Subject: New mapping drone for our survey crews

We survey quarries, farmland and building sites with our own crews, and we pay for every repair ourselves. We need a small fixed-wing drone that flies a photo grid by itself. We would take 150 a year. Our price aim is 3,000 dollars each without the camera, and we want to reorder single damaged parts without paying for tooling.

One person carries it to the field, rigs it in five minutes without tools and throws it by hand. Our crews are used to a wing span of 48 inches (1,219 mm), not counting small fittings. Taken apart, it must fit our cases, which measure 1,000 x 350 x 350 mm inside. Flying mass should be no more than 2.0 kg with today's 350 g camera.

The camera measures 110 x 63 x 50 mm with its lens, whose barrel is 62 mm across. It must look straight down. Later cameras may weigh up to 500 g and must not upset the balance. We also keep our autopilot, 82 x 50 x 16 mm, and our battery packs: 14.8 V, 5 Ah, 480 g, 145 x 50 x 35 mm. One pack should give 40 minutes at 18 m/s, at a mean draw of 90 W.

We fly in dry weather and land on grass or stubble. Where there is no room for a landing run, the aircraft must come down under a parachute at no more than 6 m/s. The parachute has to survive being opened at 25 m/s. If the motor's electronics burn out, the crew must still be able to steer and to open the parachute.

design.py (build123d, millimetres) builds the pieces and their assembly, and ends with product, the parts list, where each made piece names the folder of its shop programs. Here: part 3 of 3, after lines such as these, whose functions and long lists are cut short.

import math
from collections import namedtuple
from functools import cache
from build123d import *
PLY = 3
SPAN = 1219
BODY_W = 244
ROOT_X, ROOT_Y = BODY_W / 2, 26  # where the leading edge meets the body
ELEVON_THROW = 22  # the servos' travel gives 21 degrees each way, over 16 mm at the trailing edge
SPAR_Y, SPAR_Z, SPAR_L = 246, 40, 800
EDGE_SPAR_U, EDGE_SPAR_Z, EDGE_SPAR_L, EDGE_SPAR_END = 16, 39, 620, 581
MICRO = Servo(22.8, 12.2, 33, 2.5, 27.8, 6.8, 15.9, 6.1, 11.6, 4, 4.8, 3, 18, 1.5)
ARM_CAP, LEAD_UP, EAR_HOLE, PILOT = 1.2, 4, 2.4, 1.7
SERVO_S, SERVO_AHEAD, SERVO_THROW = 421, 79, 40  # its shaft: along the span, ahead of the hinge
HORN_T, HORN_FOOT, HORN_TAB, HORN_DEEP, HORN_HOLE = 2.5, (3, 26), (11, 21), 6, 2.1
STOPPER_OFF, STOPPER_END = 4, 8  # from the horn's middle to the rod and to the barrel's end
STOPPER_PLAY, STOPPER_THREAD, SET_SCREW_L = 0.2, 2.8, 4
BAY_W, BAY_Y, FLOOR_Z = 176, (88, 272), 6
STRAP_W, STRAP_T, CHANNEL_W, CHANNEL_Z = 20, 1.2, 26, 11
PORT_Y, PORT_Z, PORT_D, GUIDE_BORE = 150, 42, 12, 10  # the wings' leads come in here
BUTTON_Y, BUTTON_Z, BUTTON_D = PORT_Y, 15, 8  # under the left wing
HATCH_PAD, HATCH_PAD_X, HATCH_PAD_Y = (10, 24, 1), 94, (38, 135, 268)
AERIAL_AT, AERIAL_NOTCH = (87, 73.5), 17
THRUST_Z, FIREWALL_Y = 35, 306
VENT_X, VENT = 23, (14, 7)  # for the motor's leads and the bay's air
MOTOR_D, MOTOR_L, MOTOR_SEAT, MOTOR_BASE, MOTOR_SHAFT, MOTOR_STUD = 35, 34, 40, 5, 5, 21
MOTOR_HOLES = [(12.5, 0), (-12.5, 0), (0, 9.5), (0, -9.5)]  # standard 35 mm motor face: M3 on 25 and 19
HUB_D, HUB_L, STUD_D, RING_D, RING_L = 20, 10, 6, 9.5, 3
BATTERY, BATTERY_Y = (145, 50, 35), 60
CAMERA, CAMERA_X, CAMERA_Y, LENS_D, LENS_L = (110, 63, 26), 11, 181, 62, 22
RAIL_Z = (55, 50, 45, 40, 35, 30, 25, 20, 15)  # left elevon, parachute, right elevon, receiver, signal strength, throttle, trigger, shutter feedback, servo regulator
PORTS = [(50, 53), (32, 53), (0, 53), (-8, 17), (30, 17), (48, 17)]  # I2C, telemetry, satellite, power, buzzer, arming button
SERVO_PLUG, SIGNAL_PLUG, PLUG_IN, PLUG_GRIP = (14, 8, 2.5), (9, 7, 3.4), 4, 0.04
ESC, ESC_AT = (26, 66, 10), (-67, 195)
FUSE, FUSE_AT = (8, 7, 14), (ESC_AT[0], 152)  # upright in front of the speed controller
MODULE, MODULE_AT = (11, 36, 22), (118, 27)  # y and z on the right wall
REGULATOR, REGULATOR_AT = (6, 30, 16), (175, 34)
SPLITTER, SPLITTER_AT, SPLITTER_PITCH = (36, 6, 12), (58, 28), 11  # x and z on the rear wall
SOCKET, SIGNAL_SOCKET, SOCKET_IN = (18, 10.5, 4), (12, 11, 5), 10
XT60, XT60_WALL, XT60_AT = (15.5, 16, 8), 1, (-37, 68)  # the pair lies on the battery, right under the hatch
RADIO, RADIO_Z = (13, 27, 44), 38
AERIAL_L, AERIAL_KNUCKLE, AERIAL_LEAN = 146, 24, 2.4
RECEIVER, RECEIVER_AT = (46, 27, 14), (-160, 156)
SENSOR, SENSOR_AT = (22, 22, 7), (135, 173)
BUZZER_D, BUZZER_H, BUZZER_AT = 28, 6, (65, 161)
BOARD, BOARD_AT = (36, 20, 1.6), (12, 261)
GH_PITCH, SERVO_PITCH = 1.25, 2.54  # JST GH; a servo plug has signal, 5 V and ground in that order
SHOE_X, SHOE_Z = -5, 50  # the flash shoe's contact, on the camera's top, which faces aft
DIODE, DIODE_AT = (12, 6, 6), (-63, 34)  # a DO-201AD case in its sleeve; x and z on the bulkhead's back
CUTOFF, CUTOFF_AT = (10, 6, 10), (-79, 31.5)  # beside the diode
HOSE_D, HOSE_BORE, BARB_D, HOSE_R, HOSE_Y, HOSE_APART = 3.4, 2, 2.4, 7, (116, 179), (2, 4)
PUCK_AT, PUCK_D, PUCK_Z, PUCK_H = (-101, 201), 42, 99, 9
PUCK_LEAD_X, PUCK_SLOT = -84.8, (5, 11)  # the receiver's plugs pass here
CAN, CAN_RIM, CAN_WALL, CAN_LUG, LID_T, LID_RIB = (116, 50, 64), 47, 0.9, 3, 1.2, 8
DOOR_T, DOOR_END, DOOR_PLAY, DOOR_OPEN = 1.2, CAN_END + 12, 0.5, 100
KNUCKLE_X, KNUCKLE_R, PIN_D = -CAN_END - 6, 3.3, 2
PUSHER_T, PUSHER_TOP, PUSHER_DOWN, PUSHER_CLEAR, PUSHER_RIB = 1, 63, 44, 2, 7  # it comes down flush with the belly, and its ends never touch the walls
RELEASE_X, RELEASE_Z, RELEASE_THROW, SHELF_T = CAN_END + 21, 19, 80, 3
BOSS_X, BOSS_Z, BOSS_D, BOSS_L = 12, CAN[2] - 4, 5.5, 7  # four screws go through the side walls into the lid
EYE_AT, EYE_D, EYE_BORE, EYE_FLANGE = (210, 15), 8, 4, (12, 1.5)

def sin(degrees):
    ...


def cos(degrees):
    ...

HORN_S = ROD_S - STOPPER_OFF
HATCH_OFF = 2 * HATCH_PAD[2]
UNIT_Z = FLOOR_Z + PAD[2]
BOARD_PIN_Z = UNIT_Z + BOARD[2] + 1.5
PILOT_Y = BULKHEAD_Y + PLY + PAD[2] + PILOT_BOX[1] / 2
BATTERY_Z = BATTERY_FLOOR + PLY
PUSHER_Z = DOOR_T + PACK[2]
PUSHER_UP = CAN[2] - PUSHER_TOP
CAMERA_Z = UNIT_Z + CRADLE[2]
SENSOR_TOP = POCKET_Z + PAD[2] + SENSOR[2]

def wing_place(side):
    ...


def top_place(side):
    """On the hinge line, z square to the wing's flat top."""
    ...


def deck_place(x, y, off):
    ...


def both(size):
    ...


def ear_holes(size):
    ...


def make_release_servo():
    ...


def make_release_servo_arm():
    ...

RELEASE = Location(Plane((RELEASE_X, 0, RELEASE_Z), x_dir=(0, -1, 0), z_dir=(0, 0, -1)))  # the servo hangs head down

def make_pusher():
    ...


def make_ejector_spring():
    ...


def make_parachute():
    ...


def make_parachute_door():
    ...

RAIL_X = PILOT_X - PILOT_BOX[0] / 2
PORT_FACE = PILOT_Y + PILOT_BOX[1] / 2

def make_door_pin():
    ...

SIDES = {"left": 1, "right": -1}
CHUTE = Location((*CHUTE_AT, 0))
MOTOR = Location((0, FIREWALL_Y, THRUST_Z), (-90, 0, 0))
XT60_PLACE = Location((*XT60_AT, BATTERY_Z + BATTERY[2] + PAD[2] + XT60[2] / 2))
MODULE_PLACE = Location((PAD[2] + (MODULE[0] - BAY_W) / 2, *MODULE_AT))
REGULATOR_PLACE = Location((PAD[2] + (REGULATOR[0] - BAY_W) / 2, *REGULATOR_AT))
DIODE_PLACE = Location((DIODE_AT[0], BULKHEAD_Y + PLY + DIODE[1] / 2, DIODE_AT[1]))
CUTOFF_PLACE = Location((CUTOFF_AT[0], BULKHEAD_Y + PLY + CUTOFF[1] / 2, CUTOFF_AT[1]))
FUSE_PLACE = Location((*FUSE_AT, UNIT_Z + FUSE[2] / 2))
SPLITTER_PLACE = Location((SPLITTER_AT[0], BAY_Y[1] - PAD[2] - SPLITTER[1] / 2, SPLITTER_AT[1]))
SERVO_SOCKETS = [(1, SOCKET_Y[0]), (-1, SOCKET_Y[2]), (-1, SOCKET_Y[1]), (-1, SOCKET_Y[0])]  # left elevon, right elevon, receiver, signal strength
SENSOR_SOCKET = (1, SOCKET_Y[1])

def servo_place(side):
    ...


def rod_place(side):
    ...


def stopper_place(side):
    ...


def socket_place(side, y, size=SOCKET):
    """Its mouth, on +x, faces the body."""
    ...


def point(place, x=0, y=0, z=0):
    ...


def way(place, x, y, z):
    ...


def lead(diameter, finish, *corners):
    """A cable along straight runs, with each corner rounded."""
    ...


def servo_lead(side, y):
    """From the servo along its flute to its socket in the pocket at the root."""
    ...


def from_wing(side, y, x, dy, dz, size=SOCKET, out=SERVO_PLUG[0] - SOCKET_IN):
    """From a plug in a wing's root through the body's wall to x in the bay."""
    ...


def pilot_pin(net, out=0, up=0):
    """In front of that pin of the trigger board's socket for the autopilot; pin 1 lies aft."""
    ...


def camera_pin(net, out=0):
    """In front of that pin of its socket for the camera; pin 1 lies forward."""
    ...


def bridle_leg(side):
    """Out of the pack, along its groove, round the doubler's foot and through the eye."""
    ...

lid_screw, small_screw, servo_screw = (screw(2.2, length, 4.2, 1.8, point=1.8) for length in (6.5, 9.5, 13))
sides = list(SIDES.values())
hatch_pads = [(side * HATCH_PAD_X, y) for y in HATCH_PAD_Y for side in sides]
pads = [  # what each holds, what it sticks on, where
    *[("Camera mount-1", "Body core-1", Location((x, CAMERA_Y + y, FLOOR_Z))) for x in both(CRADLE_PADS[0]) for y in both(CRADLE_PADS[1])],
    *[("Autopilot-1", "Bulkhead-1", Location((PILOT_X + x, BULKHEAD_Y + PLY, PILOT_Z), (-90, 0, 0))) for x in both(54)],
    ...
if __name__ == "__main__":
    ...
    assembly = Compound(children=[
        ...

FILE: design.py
        *[CHUTE * Location((x, side * (CAN[1] / 2 + CAN_WALL), BOSS_Z), (-side * 90, 0, 0)) * lid_screw for side in sides for x in both(2 * BOSS_X)],  # Lid screw
        CHUTE * Location((0, 0, PUSHER_Z)) * make_pusher(),  # Pusher-1
        CHUTE * Location((0, 0, PUSHER_Z + PUSHER_T)) * make_ejector_spring(),  # Ejector spring-1
        CHUTE * Location((0, 0, DOOR_T)) * make_parachute(),  # Parachute-1
        CHUTE * make_parachute_door(),  # Parachute door-1
        CHUTE * Location((KNUCKLE_X, 0, KNUCKLE_R), (90, 0, 0)) * make_door_pin(),  # Door pin-1
        CHUTE * RELEASE * make_release_servo(),  # Release servo-1
        CHUTE * RELEASE * make_release_servo_arm(),  # Release servo arm-1
        *[CHUTE * RELEASE * Location((x, y, 0), (180, 0, 0)) * small_screw for x, y in ear_holes(MICRO)],  # Release screw
    ])

    def made(folder, material, finish, **more):
        return {"folder": folder, "material": material, "finish": finish, **more}

    def foam(folder):
        return made(folder, "foam", "#24262c plastic")

    def bought(name, material, finish, grams, **more):
        return {"bought": name, "material": material, "finish": finish, "grams": grams, **more}

    def thread(male, d, pitch, start, end):
        return {"male": male, "d": d, "pitch": pitch, "from": list(start), "to": list(end)}

    def copies(name, count, first=1):
        return [f"{name}-{k}" for k in range(first, first + count)]

    def put(names, direction=(0, 0, 1), travel=80, **more):
        return {"put": [names] if isinstance(names, str) else names, "from": list(direction), "travel": travel, **more}

    def pads_under(*units):
        return [f"Unit pad-{k}" for k, (unit, _, _) in enumerate(pads, 1) if unit in units]

    def root_plugs(side):
        """Each socket in a wing's root with the body's plug."""
        pairs = [(f"Extension socket-{k}", f"Servo plug-{len(RAIL_Z) + k}") for k, (at, _) in enumerate(SERVO_SOCKETS, 1) if at == side]
        return pairs + [("Signal socket-1", f"Signal plug-{len(PORTS) + 4}")] * (side > 0)

    def wing_steps(name, side, k):
        Name, up, aft = name.title(), way(top_place(side), 0, 0, 1), way(top_place(side), 0, 1, 0)
        out, down, unit = way(top_place(side), side, 0, 0), [-v for v in up], "Airspeed sensor-1" if side > 0 else "Control receiver-1"
        sockets, plugs = map(list, zip(*root_plugs(side)))
        pitot = [put("Pitot holder-1"), put("Pitot tube-1", (0, 1, 0), 90), {"put": copies("Pitot hose", 2), "in_place": "threaded"}]
        return [put(f"{Name} wing-1"), put(f"Spar filler-{k}", (0, 0, -1), 30),
                {"group": f"{name} servo frame", "steps": [put(f"Servo frame-{k}"), put(copies("Servo block", 2, 2 * k - 1), down, 20)]}, put(f"@{name} servo frame", up, 30),
                put([f"Elevon servo-{k}", f"Elevon servo arm-{k}"], up, 50), put(copies("Servo screw", 2, 2 * k - 1), up, 25), put(pads_under(unit, *sockets)), put([unit, *sockets]),
                put(f"{Name} underskin-1", (0, 0, -1), 30), put(f"{Name} edge strip-1", way(wing_place(side), 0, -1, 0), 40), put(f"Hinge tape-{k}", aft, 30),
                {"group": f"{name} elevon", "steps": [put(f"{Name} elevon-1"), put(f"Torque tube-{k}", down, 20)]}, put(f"@{name} elevon", aft, 30),
                put(f"Horn-{k}", up, 30), put(f"Fin-{k}", (side, 0, 0), 30), put(pads_under(f"Pull ring-{k}"), (side, 0, 0), 20),
                put(f"Rod stopper-{k}", out, 20), put(f"Stopper nut-{k}", [-v for v in out], 15), {"put": [f"Pushrod-{k}"], "in_place": "threaded"},
                put(f"Stopper screw, thread lock-{k}", out, 15), put(f"{Name} root cover-1"), *(pitot if side > 0 else []), put(plugs, (-side, 0, 0), 30)]

    BLACK, SHEET, ORANGE = "black plastic", "#1f2228 plastic", "#e85a2a plastic"
    OUTRUNNER = "brushless outrunner motor 2818, 900 KV, 35 mm, 600 W, two shielded 685 ball bearings, M6 propeller stud"
    WING_SERVO = "digital hobby servo mini 21 g, metal gears, ball bearing, potentiometer, 5 V, 0.35 N m"
    LATCH_SERVO = "hobby servo micro 13 g, metal gears, aluminium arm, potentiometer, 5 V, 0.18 N m"
    wings = [(name, side, k) for k, (name, side) in enumerate(SIDES.items(), 1)]
    rail = [(RAIL_X + PLUG_IN - SERVO_PLUG[0], PILOT_Y, z) for z in RAIL_Z]
    port = [(x, PORT_FACE - PLUG_IN + SIGNAL_PLUG[1], z) for x, z in PORTS]
    poles = [(3.6, "red plastic"), (-3.6, BLACK)]  # XT60: plus on the flat side, minus on the chamfered one
    esc_x, esc_z, esc_front, esc_back = ESC_AT[0], UNIT_Z + ESC[2] / 2, ESC_AT[1] - ESC[1] / 2, ESC_AT[1] + ESC[1] / 2
    bus = [point(SPLITTER_PLACE, k * SPLITTER_PITCH, 0, SPLITTER[2] / 2 - PLUG_IN + SIGNAL_PLUG[1]) for k in (-1, 0, 1)]
    pack_top, module_x, xt60_z = BATTERY_Z + BATTERY[2], MODULE_PLACE.position.X, XT60_PLACE.position.Z
    release_lead = point(CHUTE * RELEASE, MICRO.axis, 0, LEAD_UP - MICRO.down)
    shoe_y, shoe_over = CAMERA_Y + CAMERA[1] / 2 + 0.6, CAMERA_Z + CAMERA[2] + 5

    product = {
        "name": "Fixed-wing mapping drone",
        "yearly": 150,
        "pieces": {
            "Body core": foam("body_core"),
            "Left wing": foam("left_wing"),
            "Right wing": foam("right_wing"),
            "Left underskin": made("left_underskin", "PET", "#24262c plastic"),
            "Right underskin": made("right_underskin", "PET", "#24262c plastic"),
            "Left elevon": foam("left_elevon"),
            "Right elevon": foam("right_elevon"),
            "Spar filler": foam("spar_filler"),
            "Camera mount": foam("camera_mount"),
            "Body skin": made("body_skin", "ASA", SHEET),
            "Hatch": made("hatch", "ASA", ORANGE),
            "Left edge strip": made("left_edge_strip", "PET", "#292d35 plastic", flexible=True),
            "Right edge strip": made("right_edge_strip", "PET", "#292d35 plastic", flexible=True),
            "Left root cover": made("left_root_cover", "ASA", "#2c313b plastic"),
            "Right root cover": made("right_root_cover", "ASA", "#2c313b plastic"),
            "Fin": made("fin", "ASA", "#15171b plastic"),
            "Hook pad": made("hatch_pad", "fabric", BLACK),
            "Loop pad": made("hatch_pad", "fabric", BLACK),
            "Hook strip": made("nose_strip", "fabric", BLACK),
            "Loop strip": made("nose_strip", "fabric", BLACK),
            "Unit pad": made("unit_pad", "fabric", BLACK),
            "Spar doubler": made("spar_doubler", "plywood", "plywood"),
            "Servo frame": made("servo_frame", "plywood", "plywood"),
            "Servo block": made("servo_block", "plywood", "plywood"),
            "Motor plate": made("motor_plate", "plywood", "plywood"),
            "Motor cheek": made("motor_cheek", "plywood", "plywood"),
            "Firewall": made("firewall", "plywood", "plywood"),
            "Battery tray": made("battery_tray", "plywood", "plywood"),
            "Bulkhead": made("bulkhead", "plywood", "black paint"),
            "Cable guide": made("cable_guide", "ABS", ORANGE),
            "Horn": made("horn", "PA12", BLACK),
            "Pull ring": made("pull_ring", "PA12", BLACK),
            "Bridle eye": made("bridle_eye", "PA12", BLACK),
            "Pitot holder": made("pitot_holder", "PA12", "#f47a2e plastic"),
            "Receiver bracket": made("receiver_bracket", "PA12", BLACK),
            "Canister": made("canister", "PA12", BLACK),
            "Canister lid": made("canister_lid", "PA12", BLACK),
            "Pusher": made("pusher", "PA12", BLACK),
            "Parachute door": made("parachute_door", "PA12", BLACK),
            "Pushrod": made("pushrod", "stainless spring steel 301", "stainless steel"),
            "Ejector spring": made("ejector_spring", "stainless steel 304", "stainless steel"),
            "Trigger board": made("trigger_board", "FR4", "green plastic"),
            "Centre spar": bought("carbon fibre tube 10 x 8 x 800", "carbon fibre", BLACK, 35),
            "Leading-edge spar": bought("carbon fibre tube 10 x 9 x 620", "carbon fibre", BLACK, 14.3),
            "Torque tube": bought("carbon fibre tube 5 x 4 x 490", "carbon fibre", BLACK, 5.4),
            "Hinge tape": bought("glass-filament hinge tape 19 mm, self-adhesive", "fabric", "clear", 4, flexible=True),
            "Elevon servo": bought(WING_SERVO, "PA6-GF30", BLACK, 19.5),
            "Elevon servo arm": bought(WING_SERVO, "acetal (POM)", "white plastic", 1.5),
            "Release servo": bought(LATCH_SERVO, "PA6-GF30", BLACK, 12.7),
            "Release servo arm": bought(LATCH_SERVO, "aluminium 6061-T6", "aluminium", 1.1),  # it holds the door against the spring for as long as the canopy is packed
            "Rod stopper": bought("pushrod linkage stopper for 1.5 mm wire, with set screw, M2 pin", "stainless steel 304", "stainless steel", 1,
                                  threads=[thread(True, 2, 0.4, (0, 0, -HORN_T / 2 - STOPPER_PLAY), (0, 0, -HORN_T / 2 - STOPPER_PLAY - STOPPER_THREAD)), thread(False, 3, 0.5, (0, 0, STOPPER_END), (0, 0, STOPPER_OFF))]),
            "Stopper screw, thread lock": {"bought": "ISO4026 M3x4"},
            "Stopper nut": {"bought": "ISO10511 M2"},
            "Servo screw": {"bought": "TAPPING 2.2x13"},
            "Release screw": {"bought": "TAPPING 2.2x9.5"},
            "Lid screw": {"bought": "TAPPING 2.2x6.5"},
            "Receiver screw": {"bought": "TAPPING 2.9x13", "finish": "blackened steel"},
            "Motor screw, thread lock": {"bought": "ISO4762 M3x10"},
            "Motor washer": {"bought": "ISO7089 M3"},
            "Propeller washer": {"bought": "ISO7089 M6"},
            "Propeller nut": {"bought": "ISO7040 M6"},
            "Door pin": bought("stainless steel pin 2 x 56", "stainless steel 304", "stainless steel", 1.4),
            "Motor base": bought(OUTRUNNER, "aluminium 6061-T6", "aluminium", 15, threads=[thread(False, 3, 0.5, (x, y, 0), (x, y, MOTOR_BASE)) for x, y in MOTOR_HOLES]),
            "Motor stator": bought(OUTRUNNER, "copper on silicon steel", "copper", 52),
            "Motor bearing": bought(OUTRUNNER, "bearing steel 100Cr6", "steel", 2),
            "Motor bell": bought(OUTRUNNER, "aluminium 6061-T6", "aluminium", 52, threads=[thread(True, STUD_D, 1, (0, 0, MOTOR_SEAT + 5), (0, 0, MOTOR_SEAT + MOTOR_STUD))]),
            "Propeller": bought("folding propeller 11 x 7, two blades, yoke with 6 mm bore", "PA6-GF30", "#34363a plastic", 26),
            "Centring ring": bought("propeller centring ring 6 mm", "PA6", BLACK, 0.2),
            "Battery": bought("lithium polymer battery 4S, 14.8 V 5 Ah, with balance lead", "lithium polymer", "blue plastic", 480),
            "Battery strap": bought("hook-and-loop battery strap 20 x 250", "fabric", "red plastic", 4),
            "Camera strap": bought("hook-and-loop strap 20 x 200", "fabric", BLACK, 3),
            "Battery plug": bought("XT60 plug, keyed, 60 A", "PA6", "yellow plastic", 4),
            "Battery socket": bought("XT60 socket, keyed, 60 A", "PA6", "yellow plastic", 3.5),
            "Power module": bought("power module 60 A, voltage and current sensor, 5.3 V 2 A regulator", "FR4", BLACK, 13.5),
            "Servo regulator": bought("switching regulator 4S to 5 V 5 A, for servos", "FR4", BLACK, 6),
            "Speed controller": bought("sensorless brushless speed controller 60 A, 4S, with propeller brake and 5 V 5 A regulator", "FR4", "red plastic", 52),
            "Controller fuse": bought("high-current fuse 60 A, 75 V, sleeved", "epoxy", BLACK, 2),
            "Standby diode": bought("Schottky diode SB540, 40 V 5 A, DO-201AD, sleeved", "epoxy", BLACK, 1.1),
            "Overvoltage cut-off": bought("overvoltage cut-off 5 V 5 A, opens at 6 V, withstands 30 V", "FR4", BLACK, 1.2),
            "Autopilot": bought("Pixhawk autopilot 5 V, two inertial sensor sets, barometer, compass", "ABS", BLACK, 38),
            "Servo plug": bought("servo plug, three pins at 2.54 mm, keyed", "PA6", BLACK, 0.4),
            "Extension socket": bought("servo extension socket, three pins at 2.54 mm, keyed", "PA6", BLACK, 0.6),
            "Signal plug": bought("DF13 plug 1.25 mm, keyed", "PA6", "white plastic", 0.2),
            "Signal socket": bought("DF13 socket 1.25 mm, keyed", "PA6", "white plastic", 0.4),
            "Bus splitter": bought("I2C splitter, three DF13 sockets", "FR4", BLACK, 2),
            "Telemetry radio": bought("telemetry radio 915 MHz, 5 V, SMA", "ABS", BLACK, 14, threads=[thread(True, 6.35, 0.706, (0, 0, RADIO[2] / 2), (0, 0, RADIO[2] / 2 + 7))]),
            "Aerial": bought("rubber rod antenna 915 MHz, SMA, with a folding knuckle", "TPE", BLACK, 11, threads=[thread(False, 6.35, 0.706, (0, 0, 0), (0, 0, 6.5))]),
            "Control receiver": bought("radio control receiver 2.4 GHz, 5 V, serial and signal-strength outputs", "ABS", BLACK, 15),
            "Airspeed sensor": bought("digital airspeed sensor 5 V, I2C", "FR4", BLACK, 4),
            "Pitot tube": bought("pitot-static tube 4 mm", "aluminium 6061-T6", "aluminium", 3),
            "Pitot hose": bought("silicone hose 3.4 x 2", "silicone", "#c9ccd4 plastic", 0.6, tube=HOSE_D),
            "Satellite receiver": bought("GPS receiver with compass, 5 V, round case 42 mm", "ABS", "#2e3036 plastic", 18),
            "Buzzer": bought("piezo buzzer 28 mm, 5 V", "ABS", BLACK, 4),
            "Arming button": bought("arming push button with red lamp, 8 mm", "ABS", "red plastic", 2),
            "Window": bought("glass window 46 x 1.5, edges ground", "glass", "clear", 6.2),
            "Camera": bought("mirrorless camera 24 MP with 16 mm lens and its own battery", "ABS", BLACK, 350),
            "Parachute": bought("parachute 42 inch, pulled-down apex, light ripstop nylon, packed, with aramid riser and bridle", "fabric", ORANGE, 72),  # 4.3 m/s at a drag coefficient of 2.2
        },
        "bodies": {
            "frame": ["Body core-1"],
            "propeller": ["Motor bell-1", "Centring ring-1", "Propeller-1", "Propeller washer-1", "Propeller nut-1"],
            **{f"{name} servo arm": [f"Elevon servo arm-{k}"] for name, _, k in wings},
            **{f"{name} pushrod": [f"Pushrod-{k}", f"Rod stopper-{k}", f"Stopper screw, thread lock-{k}", f"Stopper nut-{k}"] for name, _, k in wings},
            **{f"{name} elevon": [f"{name.title()} elevon-1", f"Torque tube-{k}", f"Horn-{k}"] for name, _, k in wings},
            "hatch": ["Hatch-1", "Loop strip-1", *copies("Loop pad", len(hatch_pads))],
            "release arm": ["Release servo arm-1"],
            "door": ["Parachute door-1"],
            "pusher": ["Pusher-1"],
            "parachute": ["Parachute-1"],
        },

        # Glue on foam, sheet and plywood is contact adhesive or hot melt; pads and tape are self-adhesive.
        # A wing slides on the centre spar. Its leading-edge spar, at an angle to that one, pins it to the body, and the pull ring's tab locks that spar; "press" is the light grip of a short length of each hole
        "joins": [
            *[[name, "Body core-1", "glue"] for name in ["Body skin-1", *copies("Spar doubler", 2), *copies("Motor cheek", 2), "Motor plate-1", "Cable guide-1", "Battery tray-1", "Bulkhead-1",
                                                        "Window-1", "Canister-1", "Receiver bracket-1", "Arming button-1"]],
            *[[name, "Body skin-1", "glue"] for name in ["Hook strip-1", *copies("Hook pad", len(hatch_pads))]],
            *[[name, "Hatch-1", "glue"] for name in ["Loop strip-1", *copies("Loop pad", len(hatch_pads))]],
            *[[name, f"Spar doubler-{k}", "glue"] for _, _, k in wings for name in (f"Bridle eye-{k}", "Bulkhead-1")],
            *[[f"Unit pad-{k}", other, "glue"] for k, (unit, ground, _) in enumerate(pads, 1) for other in (unit, ground)],
            ["Standby diode-1", "Bulkhead-1", "glue"],
            ["Overvoltage cut-off-1", "Bulkhead-1", "glue"],
            ["Firewall-1", "Firewall-2", "glue"],
            *[[wall, other, "glue"] for wall in copies("Firewall", 2) for other in ["Motor plate-1", *copies("Motor cheek", 2)]],
            *[[name, "Motor plate-1", "glue"] for name in copies("Motor cheek", 2)],
            ["Centre spar-1", "Body core-1", "press"],
            *[join for name, side, k in wings for wing, elevon in [(f"{name.title()} wing-1", f"{name.title()} elevon-1")] for join in [
                ["Centre spar-1", wing, "press"], [f"Leading-edge spar-{k}", wing, "press"], [f"Pull ring-{k}", f"Leading-edge spar-{k}", "glue"],
                *[[part, wing, "glue"] for part in (f"{name.title()} underskin-1", f"{name.title()} edge strip-1", f"{name.title()} root cover-1", f"Spar filler-{k}", f"Fin-{k}", f"Servo frame-{k}", f"Hinge tape-{k}")],
                *[[wood, f"Servo frame-{k}", "glue"] for wood in copies("Servo block", 2, 2 * k - 1)], *[[*pair, "press"] for pair in root_plugs(side)],
                *[[part, elevon, "glue"] for part in (f"Hinge tape-{k}", f"Torque tube-{k}", f"Horn-{k}")], [f"Horn-{k}", f"Torque tube-{k}", "glue"]]],
            ["Pitot holder-1", "Left root cover-1", "glue"],
            ["Pitot tube-1", "Pitot holder-1", "glue"],
            *[[name, other, "press"] for name in copies("Pitot hose", 2) for other in ("Pitot tube-1", "Airspeed sensor-1")],
            *[[name, "Autopilot-1", "press"] for name in copies("Servo plug", len(RAIL_Z)) + copies("Signal plug", len(PORTS))],
            *[[name, "Bus splitter-1", "press"] for name in copies("Signal plug", 3, len(PORTS) + 1)],
            ["Battery plug-1", "Battery socket-1", "press"],
            ["Battery strap-1", "Battery-1", "tie"],
            ["Battery strap-1", "Battery tray-1", "tie"],
            ["Camera-1", "Camera mount-1", "press"],
            *[["Camera strap-1", name, "tie"] for name in ("Canister-1", "Bulkhead-1")],
            ["Door pin-1", "Canister-1", "glue"],
        ],
        "joints": [
            {"name": "propeller", "type": "hinge", "on": "frame", "moves": "propeller", "at": point(MOTOR), "axis": [0, -1, 0]},
            *[joint for name, side, k in wings for joint in [
                {"name": f"{name} elevon servo", "type": "hinge", "on": "frame", "moves": f"{name} servo arm", "at": point(servo_place(side)), "axis": way(top_place(side), 0, 0, side),
                 "range": [-SERVO_THROW, SERVO_THROW]},
                {"name": f"{name} rod", "type": "ball", "on": f"{name} servo arm", "moves": f"{name} pushrod", "at": point(rod_place(side)), "axis": way(top_place(side), 0, 0, 1),
                 "range": {"tilt": [-3, 3], "lean": [-3, 3], "turn": [-45, 45]}},
                {"name": f"{name} elevon", "type": "hinge", "on": "frame", "moves": f"{name} elevon", "at": point(top_place(side), side * HORN_S), "axis": way(top_place(side), -1, 0, 0),
                 "range": [-ELEVON_THROW, ELEVON_THROW], "flexes": f"Hinge tape-{k}"}]],
            {"name": "parachute release", "type": "hinge", "on": "frame", "moves": "release arm", "at": point(CHUTE * RELEASE), "axis": [0, 0, 1], "range": [0, RELEASE_THROW]},
            {"name": "door", "type": "hinge", "on": "frame", "moves": "door", "at": point(CHUTE, KNUCKLE_X, 0, KNUCKLE_R), "axis": [0, 1, 0], "range": [0, DOOR_OPEN],
             "after": {"parachute release": RELEASE_THROW}, "holds_by": ["Release servo arm-1", "Parachute door-1"], "lifted": True},
            {"name": "ejector", "type": "slide", "on": "frame", "moves": "pusher", "at": point(CHUTE, 0, 0, PUSHER_Z), "axis": [0, 0, -1], "range": [-PUSHER_UP, PUSHER_DOWN],
             "after": {"parachute release": RELEASE_THROW, "door": DOOR_OPEN, "parachute": PUSHER_DOWN}, "lifted": True},
            {"name": "parachute", "type": "slide", "on": "frame", "moves": "parachute", "at": point(CHUTE, 0, 0, PUSHER_Z), "axis": [0, 0, -1], "range": [0, PUSHER_Z + 20],
             "after": {"parachute release": RELEASE_THROW, "door": DOOR_OPEN}, "holds_by": ["Parachute door-1", "Parachute-1"], "comes_out": True, "lifted": True},
            {"name": "hatch", "type": "slide", "on": "frame", "moves": "hatch", "at": point(deck_place(0, HATCH_PAD_Y[1], HATCH_OFF)), "axis": [0, 0, 1], "range": [0, AERIAL_L + 10], "loose": True},
        ],
        "loops": [{"between": [f"{name} pushrod", f"{name} elevon"], "type": "ball", "at": point(stopper_place(side)), "axis": way(top_place(side), 1, 0, 0)} for name, side, _ in wings],
        "stops": [{"joint": "door", "at": DOOR_OPEN, "between": ["Parachute door-1", "Canister-1"]},
                  {"joint": "ejector", "at": PUSHER_DOWN, "between": ["Pusher-1", "Canister-1"]},
                  {"joint": "ejector", "at": -PUSHER_UP, "between": ["Pusher-1", "Canister lid-1"]}],
        "springs": [{"copy": "Ejector spring-1", "from": ["pusher", point(CHUTE, 0, 0, PUSHER_Z + PUSHER_T)], "to": ["frame", point(CHUTE, 0, 0, CAN[2])]}],
        "drives": [
            {"joint": "propeller", "by": ["Motor stator-1", "Motor bell-1"], "rated": 0.35, "peak": 0.5, "speed": 60000, "brake": True},  # the speed controller shorts the windings
            *[{"joint": f"{name} elevon servo", "by": [f"Elevon servo-{k}", f"Elevon servo arm-{k}"], "rated": 0.12, "peak": 0.35, "speed": 400} for name, _, k in wings],
            {"joint": "parachute release", "by": ["Release servo-1", "Release servo arm-1"], "rated": 0.06, "peak": 0.18, "speed": 500},
        ],
        "tools": [{"on": "Camera mount-1", "at": [0, CAMERA_Y, CAMERA_Z], "payload_kg": 0.5}],
        "balances": True,
        # 14.8 V, 45 A peak: battery > XT60 pair (the hard disconnect) > power module > fuse (60 A) > speed controller (60 A) > three phases > motor, which has no sensor.
        #   With the throttle shut the speed controller brakes the propeller to a stand. The autopilot shuts the throttle, waits half a second and only then opens the parachute's latch.
        # 5.3 V, 2 A: power module > autopilot > telemetry radio (serial), satellite receiver (serial), control receiver (serial, signal strength), buzzer,
        #   and bus splitter (I2C) > compass, airspeed sensor.
        # 5 V, 5 A: power module's battery side > servo regulator > servo rail > right and left elevon servo (outputs 1 and 2, 1.2 A each stalled),
        #   release servo (output 9, 0.8 A), trigger board (output 10 and shutter feedback, 10 mA) > camera. Each servo has its own driver and potentiometer.
        #   The speed controller's own regulator stands by through the overvoltage cut-off and the diode in the throttle lead's red core (output 3), so either can fail and elevons and parachute still work.
        # The trigger board takes the autopilot's lead in a JST GH socket of four pins and the camera's in one of five, so the two cannot be swapped.
        #   Autopilot: 1 red, 5 V; 2 white, trigger; 3 yellow, feedback; 4 black, ground. Camera: 2, 3 and 4 to its remote socket; 1 and 5 to its flash shoe.
        # Stop: the arming button enables the autopilot's outputs; disarmed, throttle and servos get no pulses.
        # Like other flight packs, the battery has no fuse and no protection chip: the power module measures it, and the autopilot's failsafe acts at 13.8 V.
        # The body's leads to the wings have 60 mm of slack, so they are plugged in and out with the wing slid that far out; they are drawn taut
        "cables": [
            *[lead(3.4, colour, (BATTERY[0] / 2 - 4, XT60_AT[1] + y, pack_top), (BATTERY[0] / 2 - 20, XT60_AT[1] + y, pack_top + 3.2), (-STRAP_W / 2, XT60_AT[1] + y, pack_top + 3.2),
                   point(XT60_PLACE, XT60[1], y), point(XT60_PLACE, XT60[1] / 2, y)) for y, colour in poles],
            *[lead(3.4, colour, point(XT60_PLACE, -XT60[1], y), (-70 + y, XT60_AT[1] + y, xt60_z), (-70 + y, BAY_Y[0] + 4, xt60_z), (module_x, MODULE_AT[0] - 8 - y, xt60_z - 4),
                   point(MODULE_PLACE, 0, -8 - y, MODULE[2] / 2)) for y, colour in poles],
            *[lead(3.4, colour, point(MODULE_PLACE, 0, MODULE[1] / 2, z - 4), point(MODULE_PLACE, 0, MODULE[1] / 2 + 9, z - 4), (esc_x + z - 4, esc_front - 7, esc_z + 2), (esc_x + z - 4, esc_front, esc_z + 2))
              for z, colour in poles[1:]],
            lead(3.4, "red plastic", point(MODULE_PLACE, 0, MODULE[1] / 2, -0.4), point(FUSE_PLACE, 0, -FUSE[1] / 2, 4)),
            lead(3.4, "red plastic", point(FUSE_PLACE, 0, FUSE[1] / 2, -2), (esc_x, esc_front, esc_z)),
            *[lead(3.4, colour, (esc_x + 6 * k, esc_back, esc_z), (esc_x + 6 * k, 262 - 4 * k, esc_z + 2), (-VENT_X + 1, 264 - 4 * k, THRUST_Z - 14 + 3.6 * k),
                   (-VENT_X - 1, 290, THRUST_Z + 3.6 * k), (-VENT_X - 1, FIREWALL_Y - 0.5, THRUST_Z + 3.6 * k), (-MOTOR_D / 2 + 0.5, FIREWALL_Y + 3.5, THRUST_Z + 3.6 * k))
              for k, colour in ((-1, "red plastic"), (0, "yellow plastic"), (1, BLACK))],
            *[lead(1.2, colour, point(MODULE_PLACE, -2.5, MODULE[1] / 2, 6 + z / 3), point(REGULATOR_PLACE, 0, -REGULATOR[1] / 2, z / 3 - 1)) for z, colour in poles],
            lead(1.2, "red plastic", point(REGULATOR_PLACE, 0, REGULATOR[1] / 2, -4), point(REGULATOR_PLACE, 0, REGULATOR[1] / 2 + 6, -4), (-79, 208, 23.5), (-79, PILOT_Y + 2, 23.5), (-52, PILOT_Y + 2, 23.5),
                 (-43, PILOT_Y, RAIL_Z[8]), rail[8]),
            lead(1.2, BLACK, point(MODULE_PLACE, MODULE[0] / 2, 12, 6), (-68, MODULE_AT[0] + 12, 33), (-68, 150, 33), (-52, 166, port[3][2]), (-52, 250, port[3][2]), (port[3][0], 250, port[3][2]), port[3]),
            lead(1.2, "white plastic", (esc_x + 8, esc_back - 3, UNIT_Z + ESC[2]), (esc_x + 8, esc_back - 3, RAIL_Z[5]), *[(x, PILOT_Y - SERVO_PITCH, RAIL_Z[5]) for x in (-45, rail[5][0])]),
            lead(1.2, "red plastic", (esc_x - 9, esc_back - 3, UNIT_Z + ESC[2]), point(CUTOFF_PLACE, 3, 0, -CUTOFF[2] / 2)),
            lead(1.2, "red plastic", point(CUTOFF_PLACE, CUTOFF[0] / 2, 0, DIODE_AT[1] - CUTOFF_AT[1]), point(DIODE_PLACE, -DIODE[0] / 2)),
            lead(1.2, "red plastic", point(DIODE_PLACE, DIODE[0] / 2), point(DIODE_PLACE, DIODE[0]), (-39, PILOT_Y, RAIL_Z[5]), rail[5]),
            *[lead(1.2, "red plastic", *servo_lead(*at)) for at in SERVO_SOCKETS[:2]],
            *[lead(1.2, "white plastic", (x, RECEIVER_AT[1] - RECEIVER[1] / 2, back[2]), (x, back[1], back[2]), back)
              for x, at in zip((-164, -172), SERVO_SOCKETS[2:]) for back in [point(socket_place(*at), -SOCKET[0] / 2)]],
            lead(1.2, BLACK, (SENSOR_AT[0] + SENSOR[0] / 2, SENSOR_AT[1], SENSOR_TOP - 4), (160, SENSOR_AT[1], SENSOR_TOP - 4), (160, SENSOR_SOCKET[1], SENSOR_TOP - 4.5),
                 point(socket_place(*SENSOR_SOCKET, SIGNAL_SOCKET), -SIGNAL_SOCKET[0] / 2)),
            lead(1.2, "red plastic", *from_wing(*SERVO_SOCKETS[0], 76, -1, 2), (76, 205, RAIL_Z[0]), (76, 262, RAIL_Z[0]), (-44, 262, RAIL_Z[0]), (-44, PILOT_Y, RAIL_Z[0]), rail[0]),
            lead(1.2, "red plastic", *from_wing(*SERVO_SOCKETS[1], 70, 1.5, 2), (-70, PILOT_Y, RAIL_Z[2]), rail[2]),
            lead(1.2, "white plastic", *from_wing(*SERVO_SOCKETS[2], 73, -1, -2), (-73, PILOT_Y, RAIL_Z[3]), rail[3]),
            lead(1.2, "white plastic", *from_wing(*SERVO_SOCKETS[3], 77, -1.5, 0.5), (-77, PILOT_Y + 2, PORT_Z), (-48, PILOT_Y, RAIL_Z[4]), rail[4]),
            lead(1.2, BLACK, *from_wing(*SENSOR_SOCKET, 81, 0.5, -1, SIGNAL_SOCKET, SIGNAL_PLUG[1] - PLUG_IN), (81, 232, 48), (81, 256, 48), (*bus[2][:2], 48), bus[2]),
            lead(1.2, BLACK, port[0], (port[0][0], 252, port[0][2]), (*bus[0][:2], 47), bus[0]),
            lead(1.2, "red plastic", release_lead, (release_lead[0], 99, release_lead[2]), (84.5, 99, release_lead[2]), (84.5, 160, release_lead[2]), (70, 205, RAIL_Z[1]), (70, 259, RAIL_Z[1]),
                 (-50, 259, RAIL_Z[1]), (-50, PILOT_Y, RAIL_Z[1]), rail[1]),
            lead(1.2, BLACK, (AERIAL_AT[0] - RADIO[0] / 2, 80, 57), (72, 80, 57), (72, 257, 57), (port[1][0], 257, port[1][2]), port[1]),
            lead(1.6, BLACK, (PUCK_LEAD_X, PUCK_AT[1], PUCK_Z), (PUCK_LEAD_X, PUCK_AT[1], port[2][2]), (-66, 215, port[2][2]), (-62, 255, port[2][2]), (port[2][0], 255, port[2][2]), port[2]),
            lead(1.2, BLACK, (PUCK_LEAD_X, PUCK_AT[1] + 2, PUCK_Z), (PUCK_LEAD_X, PUCK_AT[1] + 2, 57), (-68, 218, 56), (-65, bus[1][1], 52), (*bus[1][:2], 52), bus[1]),
            lead(1.2, "red plastic", (BUZZER_AT[0] + 6, BUZZER_AT[1] + 12.5, UNIT_Z + 4), (BUZZER_AT[0] + 6, 205, port[4][2] - 2), (BUZZER_AT[0] + 6, 253, port[4][2] - 2), (port[4][0], 253, port[4][2]), port[4]),
            lead(1.2, BLACK, (ROOT_X - 18, BUTTON_Y, BUTTON_Z), (79, BUTTON_Y, BUTTON_Z), (79, 250, port[5][2]), (port[5][0], 250, port[5][2]), port[5]),
            *[lead(1.2, colour, pilot_pin(net), *[pilot_pin(net, *at) for at in run], (-41 + pin, 246, RAIL_Z[6]), (-41 + pin, PILOT_Y + pin, RAIL_Z[6]), (rail[6][0], PILOT_Y + pin, RAIL_Z[6]))
              for net, colour, run, pin in (("TRIGGER", "white plastic", [(26, 0)], -SERVO_PITCH), ("+5V", "red plastic", [(5, 0), (16, 8)], 0), ("GND", BLACK, [(10, 0)], SERVO_PITCH))],
            lead(1.2, "yellow plastic", pilot_pin("FEEDBACK"), pilot_pin("FEEDBACK", 20), (-37, 244, BOARD_PIN_Z + 1), *[(x, PILOT_Y - SERVO_PITCH, RAIL_Z[7]) for x in (-37, rail[7][0])]),
            lead(1.2, BLACK, camera_pin("FOCUS"), (76, BOARD_AT[1], BOARD_PIN_Z), (76, 235, 21), (76, 200, 21), (76, 200, 42), (CAMERA_X + CAMERA[0] / 2, 200, 42)),
            lead(1.2, BLACK, camera_pin("SHOE"), camera_pin("SHOE", 36), (66, shoe_y, BOARD_PIN_Z), (66, shoe_y, shoe_over), (SHOE_X, shoe_y, shoe_over), (SHOE_X, shoe_y, SHOE_Z)),
            *[lead(1.5, BLACK, *bridle_leg(side)) for side in sides],  # the bridle: the aircraft hangs on its back, nose down
        ],
        # The body skin is wrapped round the core, not slid on; each pushrod is hooked into its servo arm, and the hoses are pushed on their barbs
        # A wing's servo and lead go in before its underskin. The battery's strap is laid round the tray before that is glued in; the camera's is threaded before the camera comes, and shut over it
        "order": [
            put("Body core-1"),
            put("Body skin-1", (1, 0, 0), BODY_W + 10),
            put("Cable guide-1", (1, 0, 0), 50),
            put("Arming button-1", (1, 0, 0), 30),
            put("Window-1"),
            {"group": "motor mount", "steps": [
                put("Firewall-1"), put("Firewall-2", (0, -1, 0), 20), put("Motor cheek-1", (1, 0, 0), 20), put("Motor cheek-2", (-1, 0, 0), 20), put("Motor plate-1"),
                put(["Motor base-1", "Motor stator-1", *copies("Motor bearing", 2), "Motor bell-1"], (0, 1, 0), 60),
                put(copies("Motor washer", 4), (0, -1, 0), 40), put(copies("Motor screw, thread lock", 4), (0, -1, 0), 50)]},
            put("@motor mount"),
            {"group": "parachute unit", "steps": [
                put("Canister-1"), put("Pusher-1"), put("Ejector spring-1"), put("Canister lid-1"), *[put(copies("Lid screw", 2, 2 * k - 1), (0, side, 0), 20) for _, side, k in wings],
                put("Parachute-1", (0, 0, -1)), put("Parachute door-1", (0, 0, -1)),
                put("Door pin-1", (0, 1, 0), 60), put(["Release servo-1", "Release servo arm-1"], (1, 0, 0), 40), put(copies("Release screw", 2))]},
            put("@parachute unit"),
            put(pads_under("Camera mount-1", "Speed controller-1", "Controller fuse-1", "Buzzer-1", "Trigger board-1")),
            put(["Speed controller-1", "Controller fuse-1", "Buzzer-1", "Trigger board-1"]),
            {"group": "cross frame", "steps": [
                put("Bulkhead-1"), *[put(f"Spar doubler-{k}", (side, 0, 0), 20) for _, side, k in wings], *[put(f"Bridle eye-{k}", (-side, 0, 0), 15) for _, side, k in wings],
                put(pads_under("Autopilot-1"), (0, 1, 0), 20), put("Autopilot-1", (0, 1, 0), 30)]},
            put("@cross frame"),
            put(["Standby diode-1", "Overvoltage cut-off-1"]),
            put(pads_under("Power module-1", "Servo regulator-1", "Bus splitter-1", "Telemetry radio-1")),
            put(["Power module-1", "Servo regulator-1", "Bus splitter-1", "Telemetry radio-1"]),
            {"put": copies("Signal plug", len(PORTS)), "path": [[0, 8, 0], [0, 0, 70]]},
            put(copies("Signal plug", 3, len(PORTS) + 1)),
            put("Aerial-1", travel=20),
            put("Receiver bracket-1"),
            put("Satellite receiver-1", travel=20),
            put("Receiver screw-1", travel=25),
            put(["Hook strip-1", *copies("Hook pad", len(hatch_pads))], travel=20),
            put("Centre spar-1", (1, 0, 0), SPAR_L),
            *[step for name, side, k in wings[::-1] for step in [{"group": f"{name} wing", "steps": wing_steps(name, side, k)}, put(f"@{name} wing", (side, 0, 0), SPAR_L / 2)]],
            *[step for name, side, k in wings for out in [way(wing_place(side), side, 0, 0)] for step in [
                {"group": f"{name} spar", "steps": [put(f"Leading-edge spar-{k}"), put(f"Pull ring-{k}", out, 15)]}, put(f"@{name} spar", out, EDGE_SPAR_L + 10)]],
            {"put": copies("Servo plug", len(RAIL_Z)), "path": [[-8, 0, 0], [0, 0, 70]]},
            put("Camera mount-1"),
            put("Camera-1"),
            {"put": ["Camera strap-1"], "in_place": "tied"},
            {"group": "battery", "steps": [put("Battery tray-1"), put("Battery-1"), {"put": ["Battery strap-1"], "in_place": "tied"}]},
            put("@battery"),
            put(pads_under("Battery socket-1")),
            {"group": "XT60 pair", "steps": [put("Battery socket-1"), put("Battery plug-1", (1, 0, 0), 15)]},
            put("@XT60 pair"),
            {"group": "hatch", "steps": [put("Hatch-1"), put(["Loop strip-1", *copies("Loop pad", len(hatch_pads))], (0, 0, -1), 20)]},
            put("@hatch", travel=AERIAL_L + 10),
            *[put(name, (0, 1, 0), 30) for name in ("Centring ring-1", "Propeller-1", "Propeller washer-1", "Propeller nut-1")],
        ],
        "show": [
            {"move": {"propeller": 720, "left elevon servo": -SERVO_THROW, "right elevon servo": -SERVO_THROW}, "seconds": 1, "steady": True},  # climb
            {"move": {"propeller": 1620, "left elevon servo": SERVO_THROW, "right elevon servo": -SERVO_THROW}, "seconds": 1, "steady": True},  # bank into the grid
            {"move": {"propeller": 2520, "left elevon servo": -SERVO_THROW, "right elevon servo": SERVO_THROW}, "seconds": 1, "steady": True},  # and back
            {"move": {"propeller": 3240, "left elevon servo": SERVO_THROW, "right elevon servo": SERVO_THROW}, "seconds": 0.9, "steady": True},  # descend
            {"move": {"propeller": 3600, "left elevon servo": 0, "right elevon servo": 0}, "seconds": 0.8},  # the speed controller brakes the propeller to a stand
            {"move": {"parachute release": RELEASE_THROW}, "seconds": 0.4},
            {"move": {"door": DOOR_OPEN}, "seconds": 0.4},
            {"move": {"ejector": PUSHER_DOWN, "parachute": PUSHER_DOWN}, "seconds": 0.3, "steady": True},
            {"move": {"parachute": PUSHER_Z + 20}, "seconds": 0.3, "steady": True},
        ],
        "spec": {"grams": 2000, "size": [SPAN, None, None], "volts": 14.8, "watts": 90, "run_hours": 0.66, "use": "aircraft, outdoor", "rpm": 10000,
                 "loads": [{"on": "Motor base-1", "newtons": 23, "way": [0, -1, 0], "at": point(MOTOR)},  # full thrust
                           *[{"on": f"Bridle eye-{k}", "newtons": 250, "way": pull, "at": [side * (BAY_W - PLY) / 2, *EYE_AT]}
                             for _, side, k in wings for pull in ([0, 0, -1], [0, cos(20), -sin(20)])]]},  # the canopy opens at 25 m/s, below and behind
    }
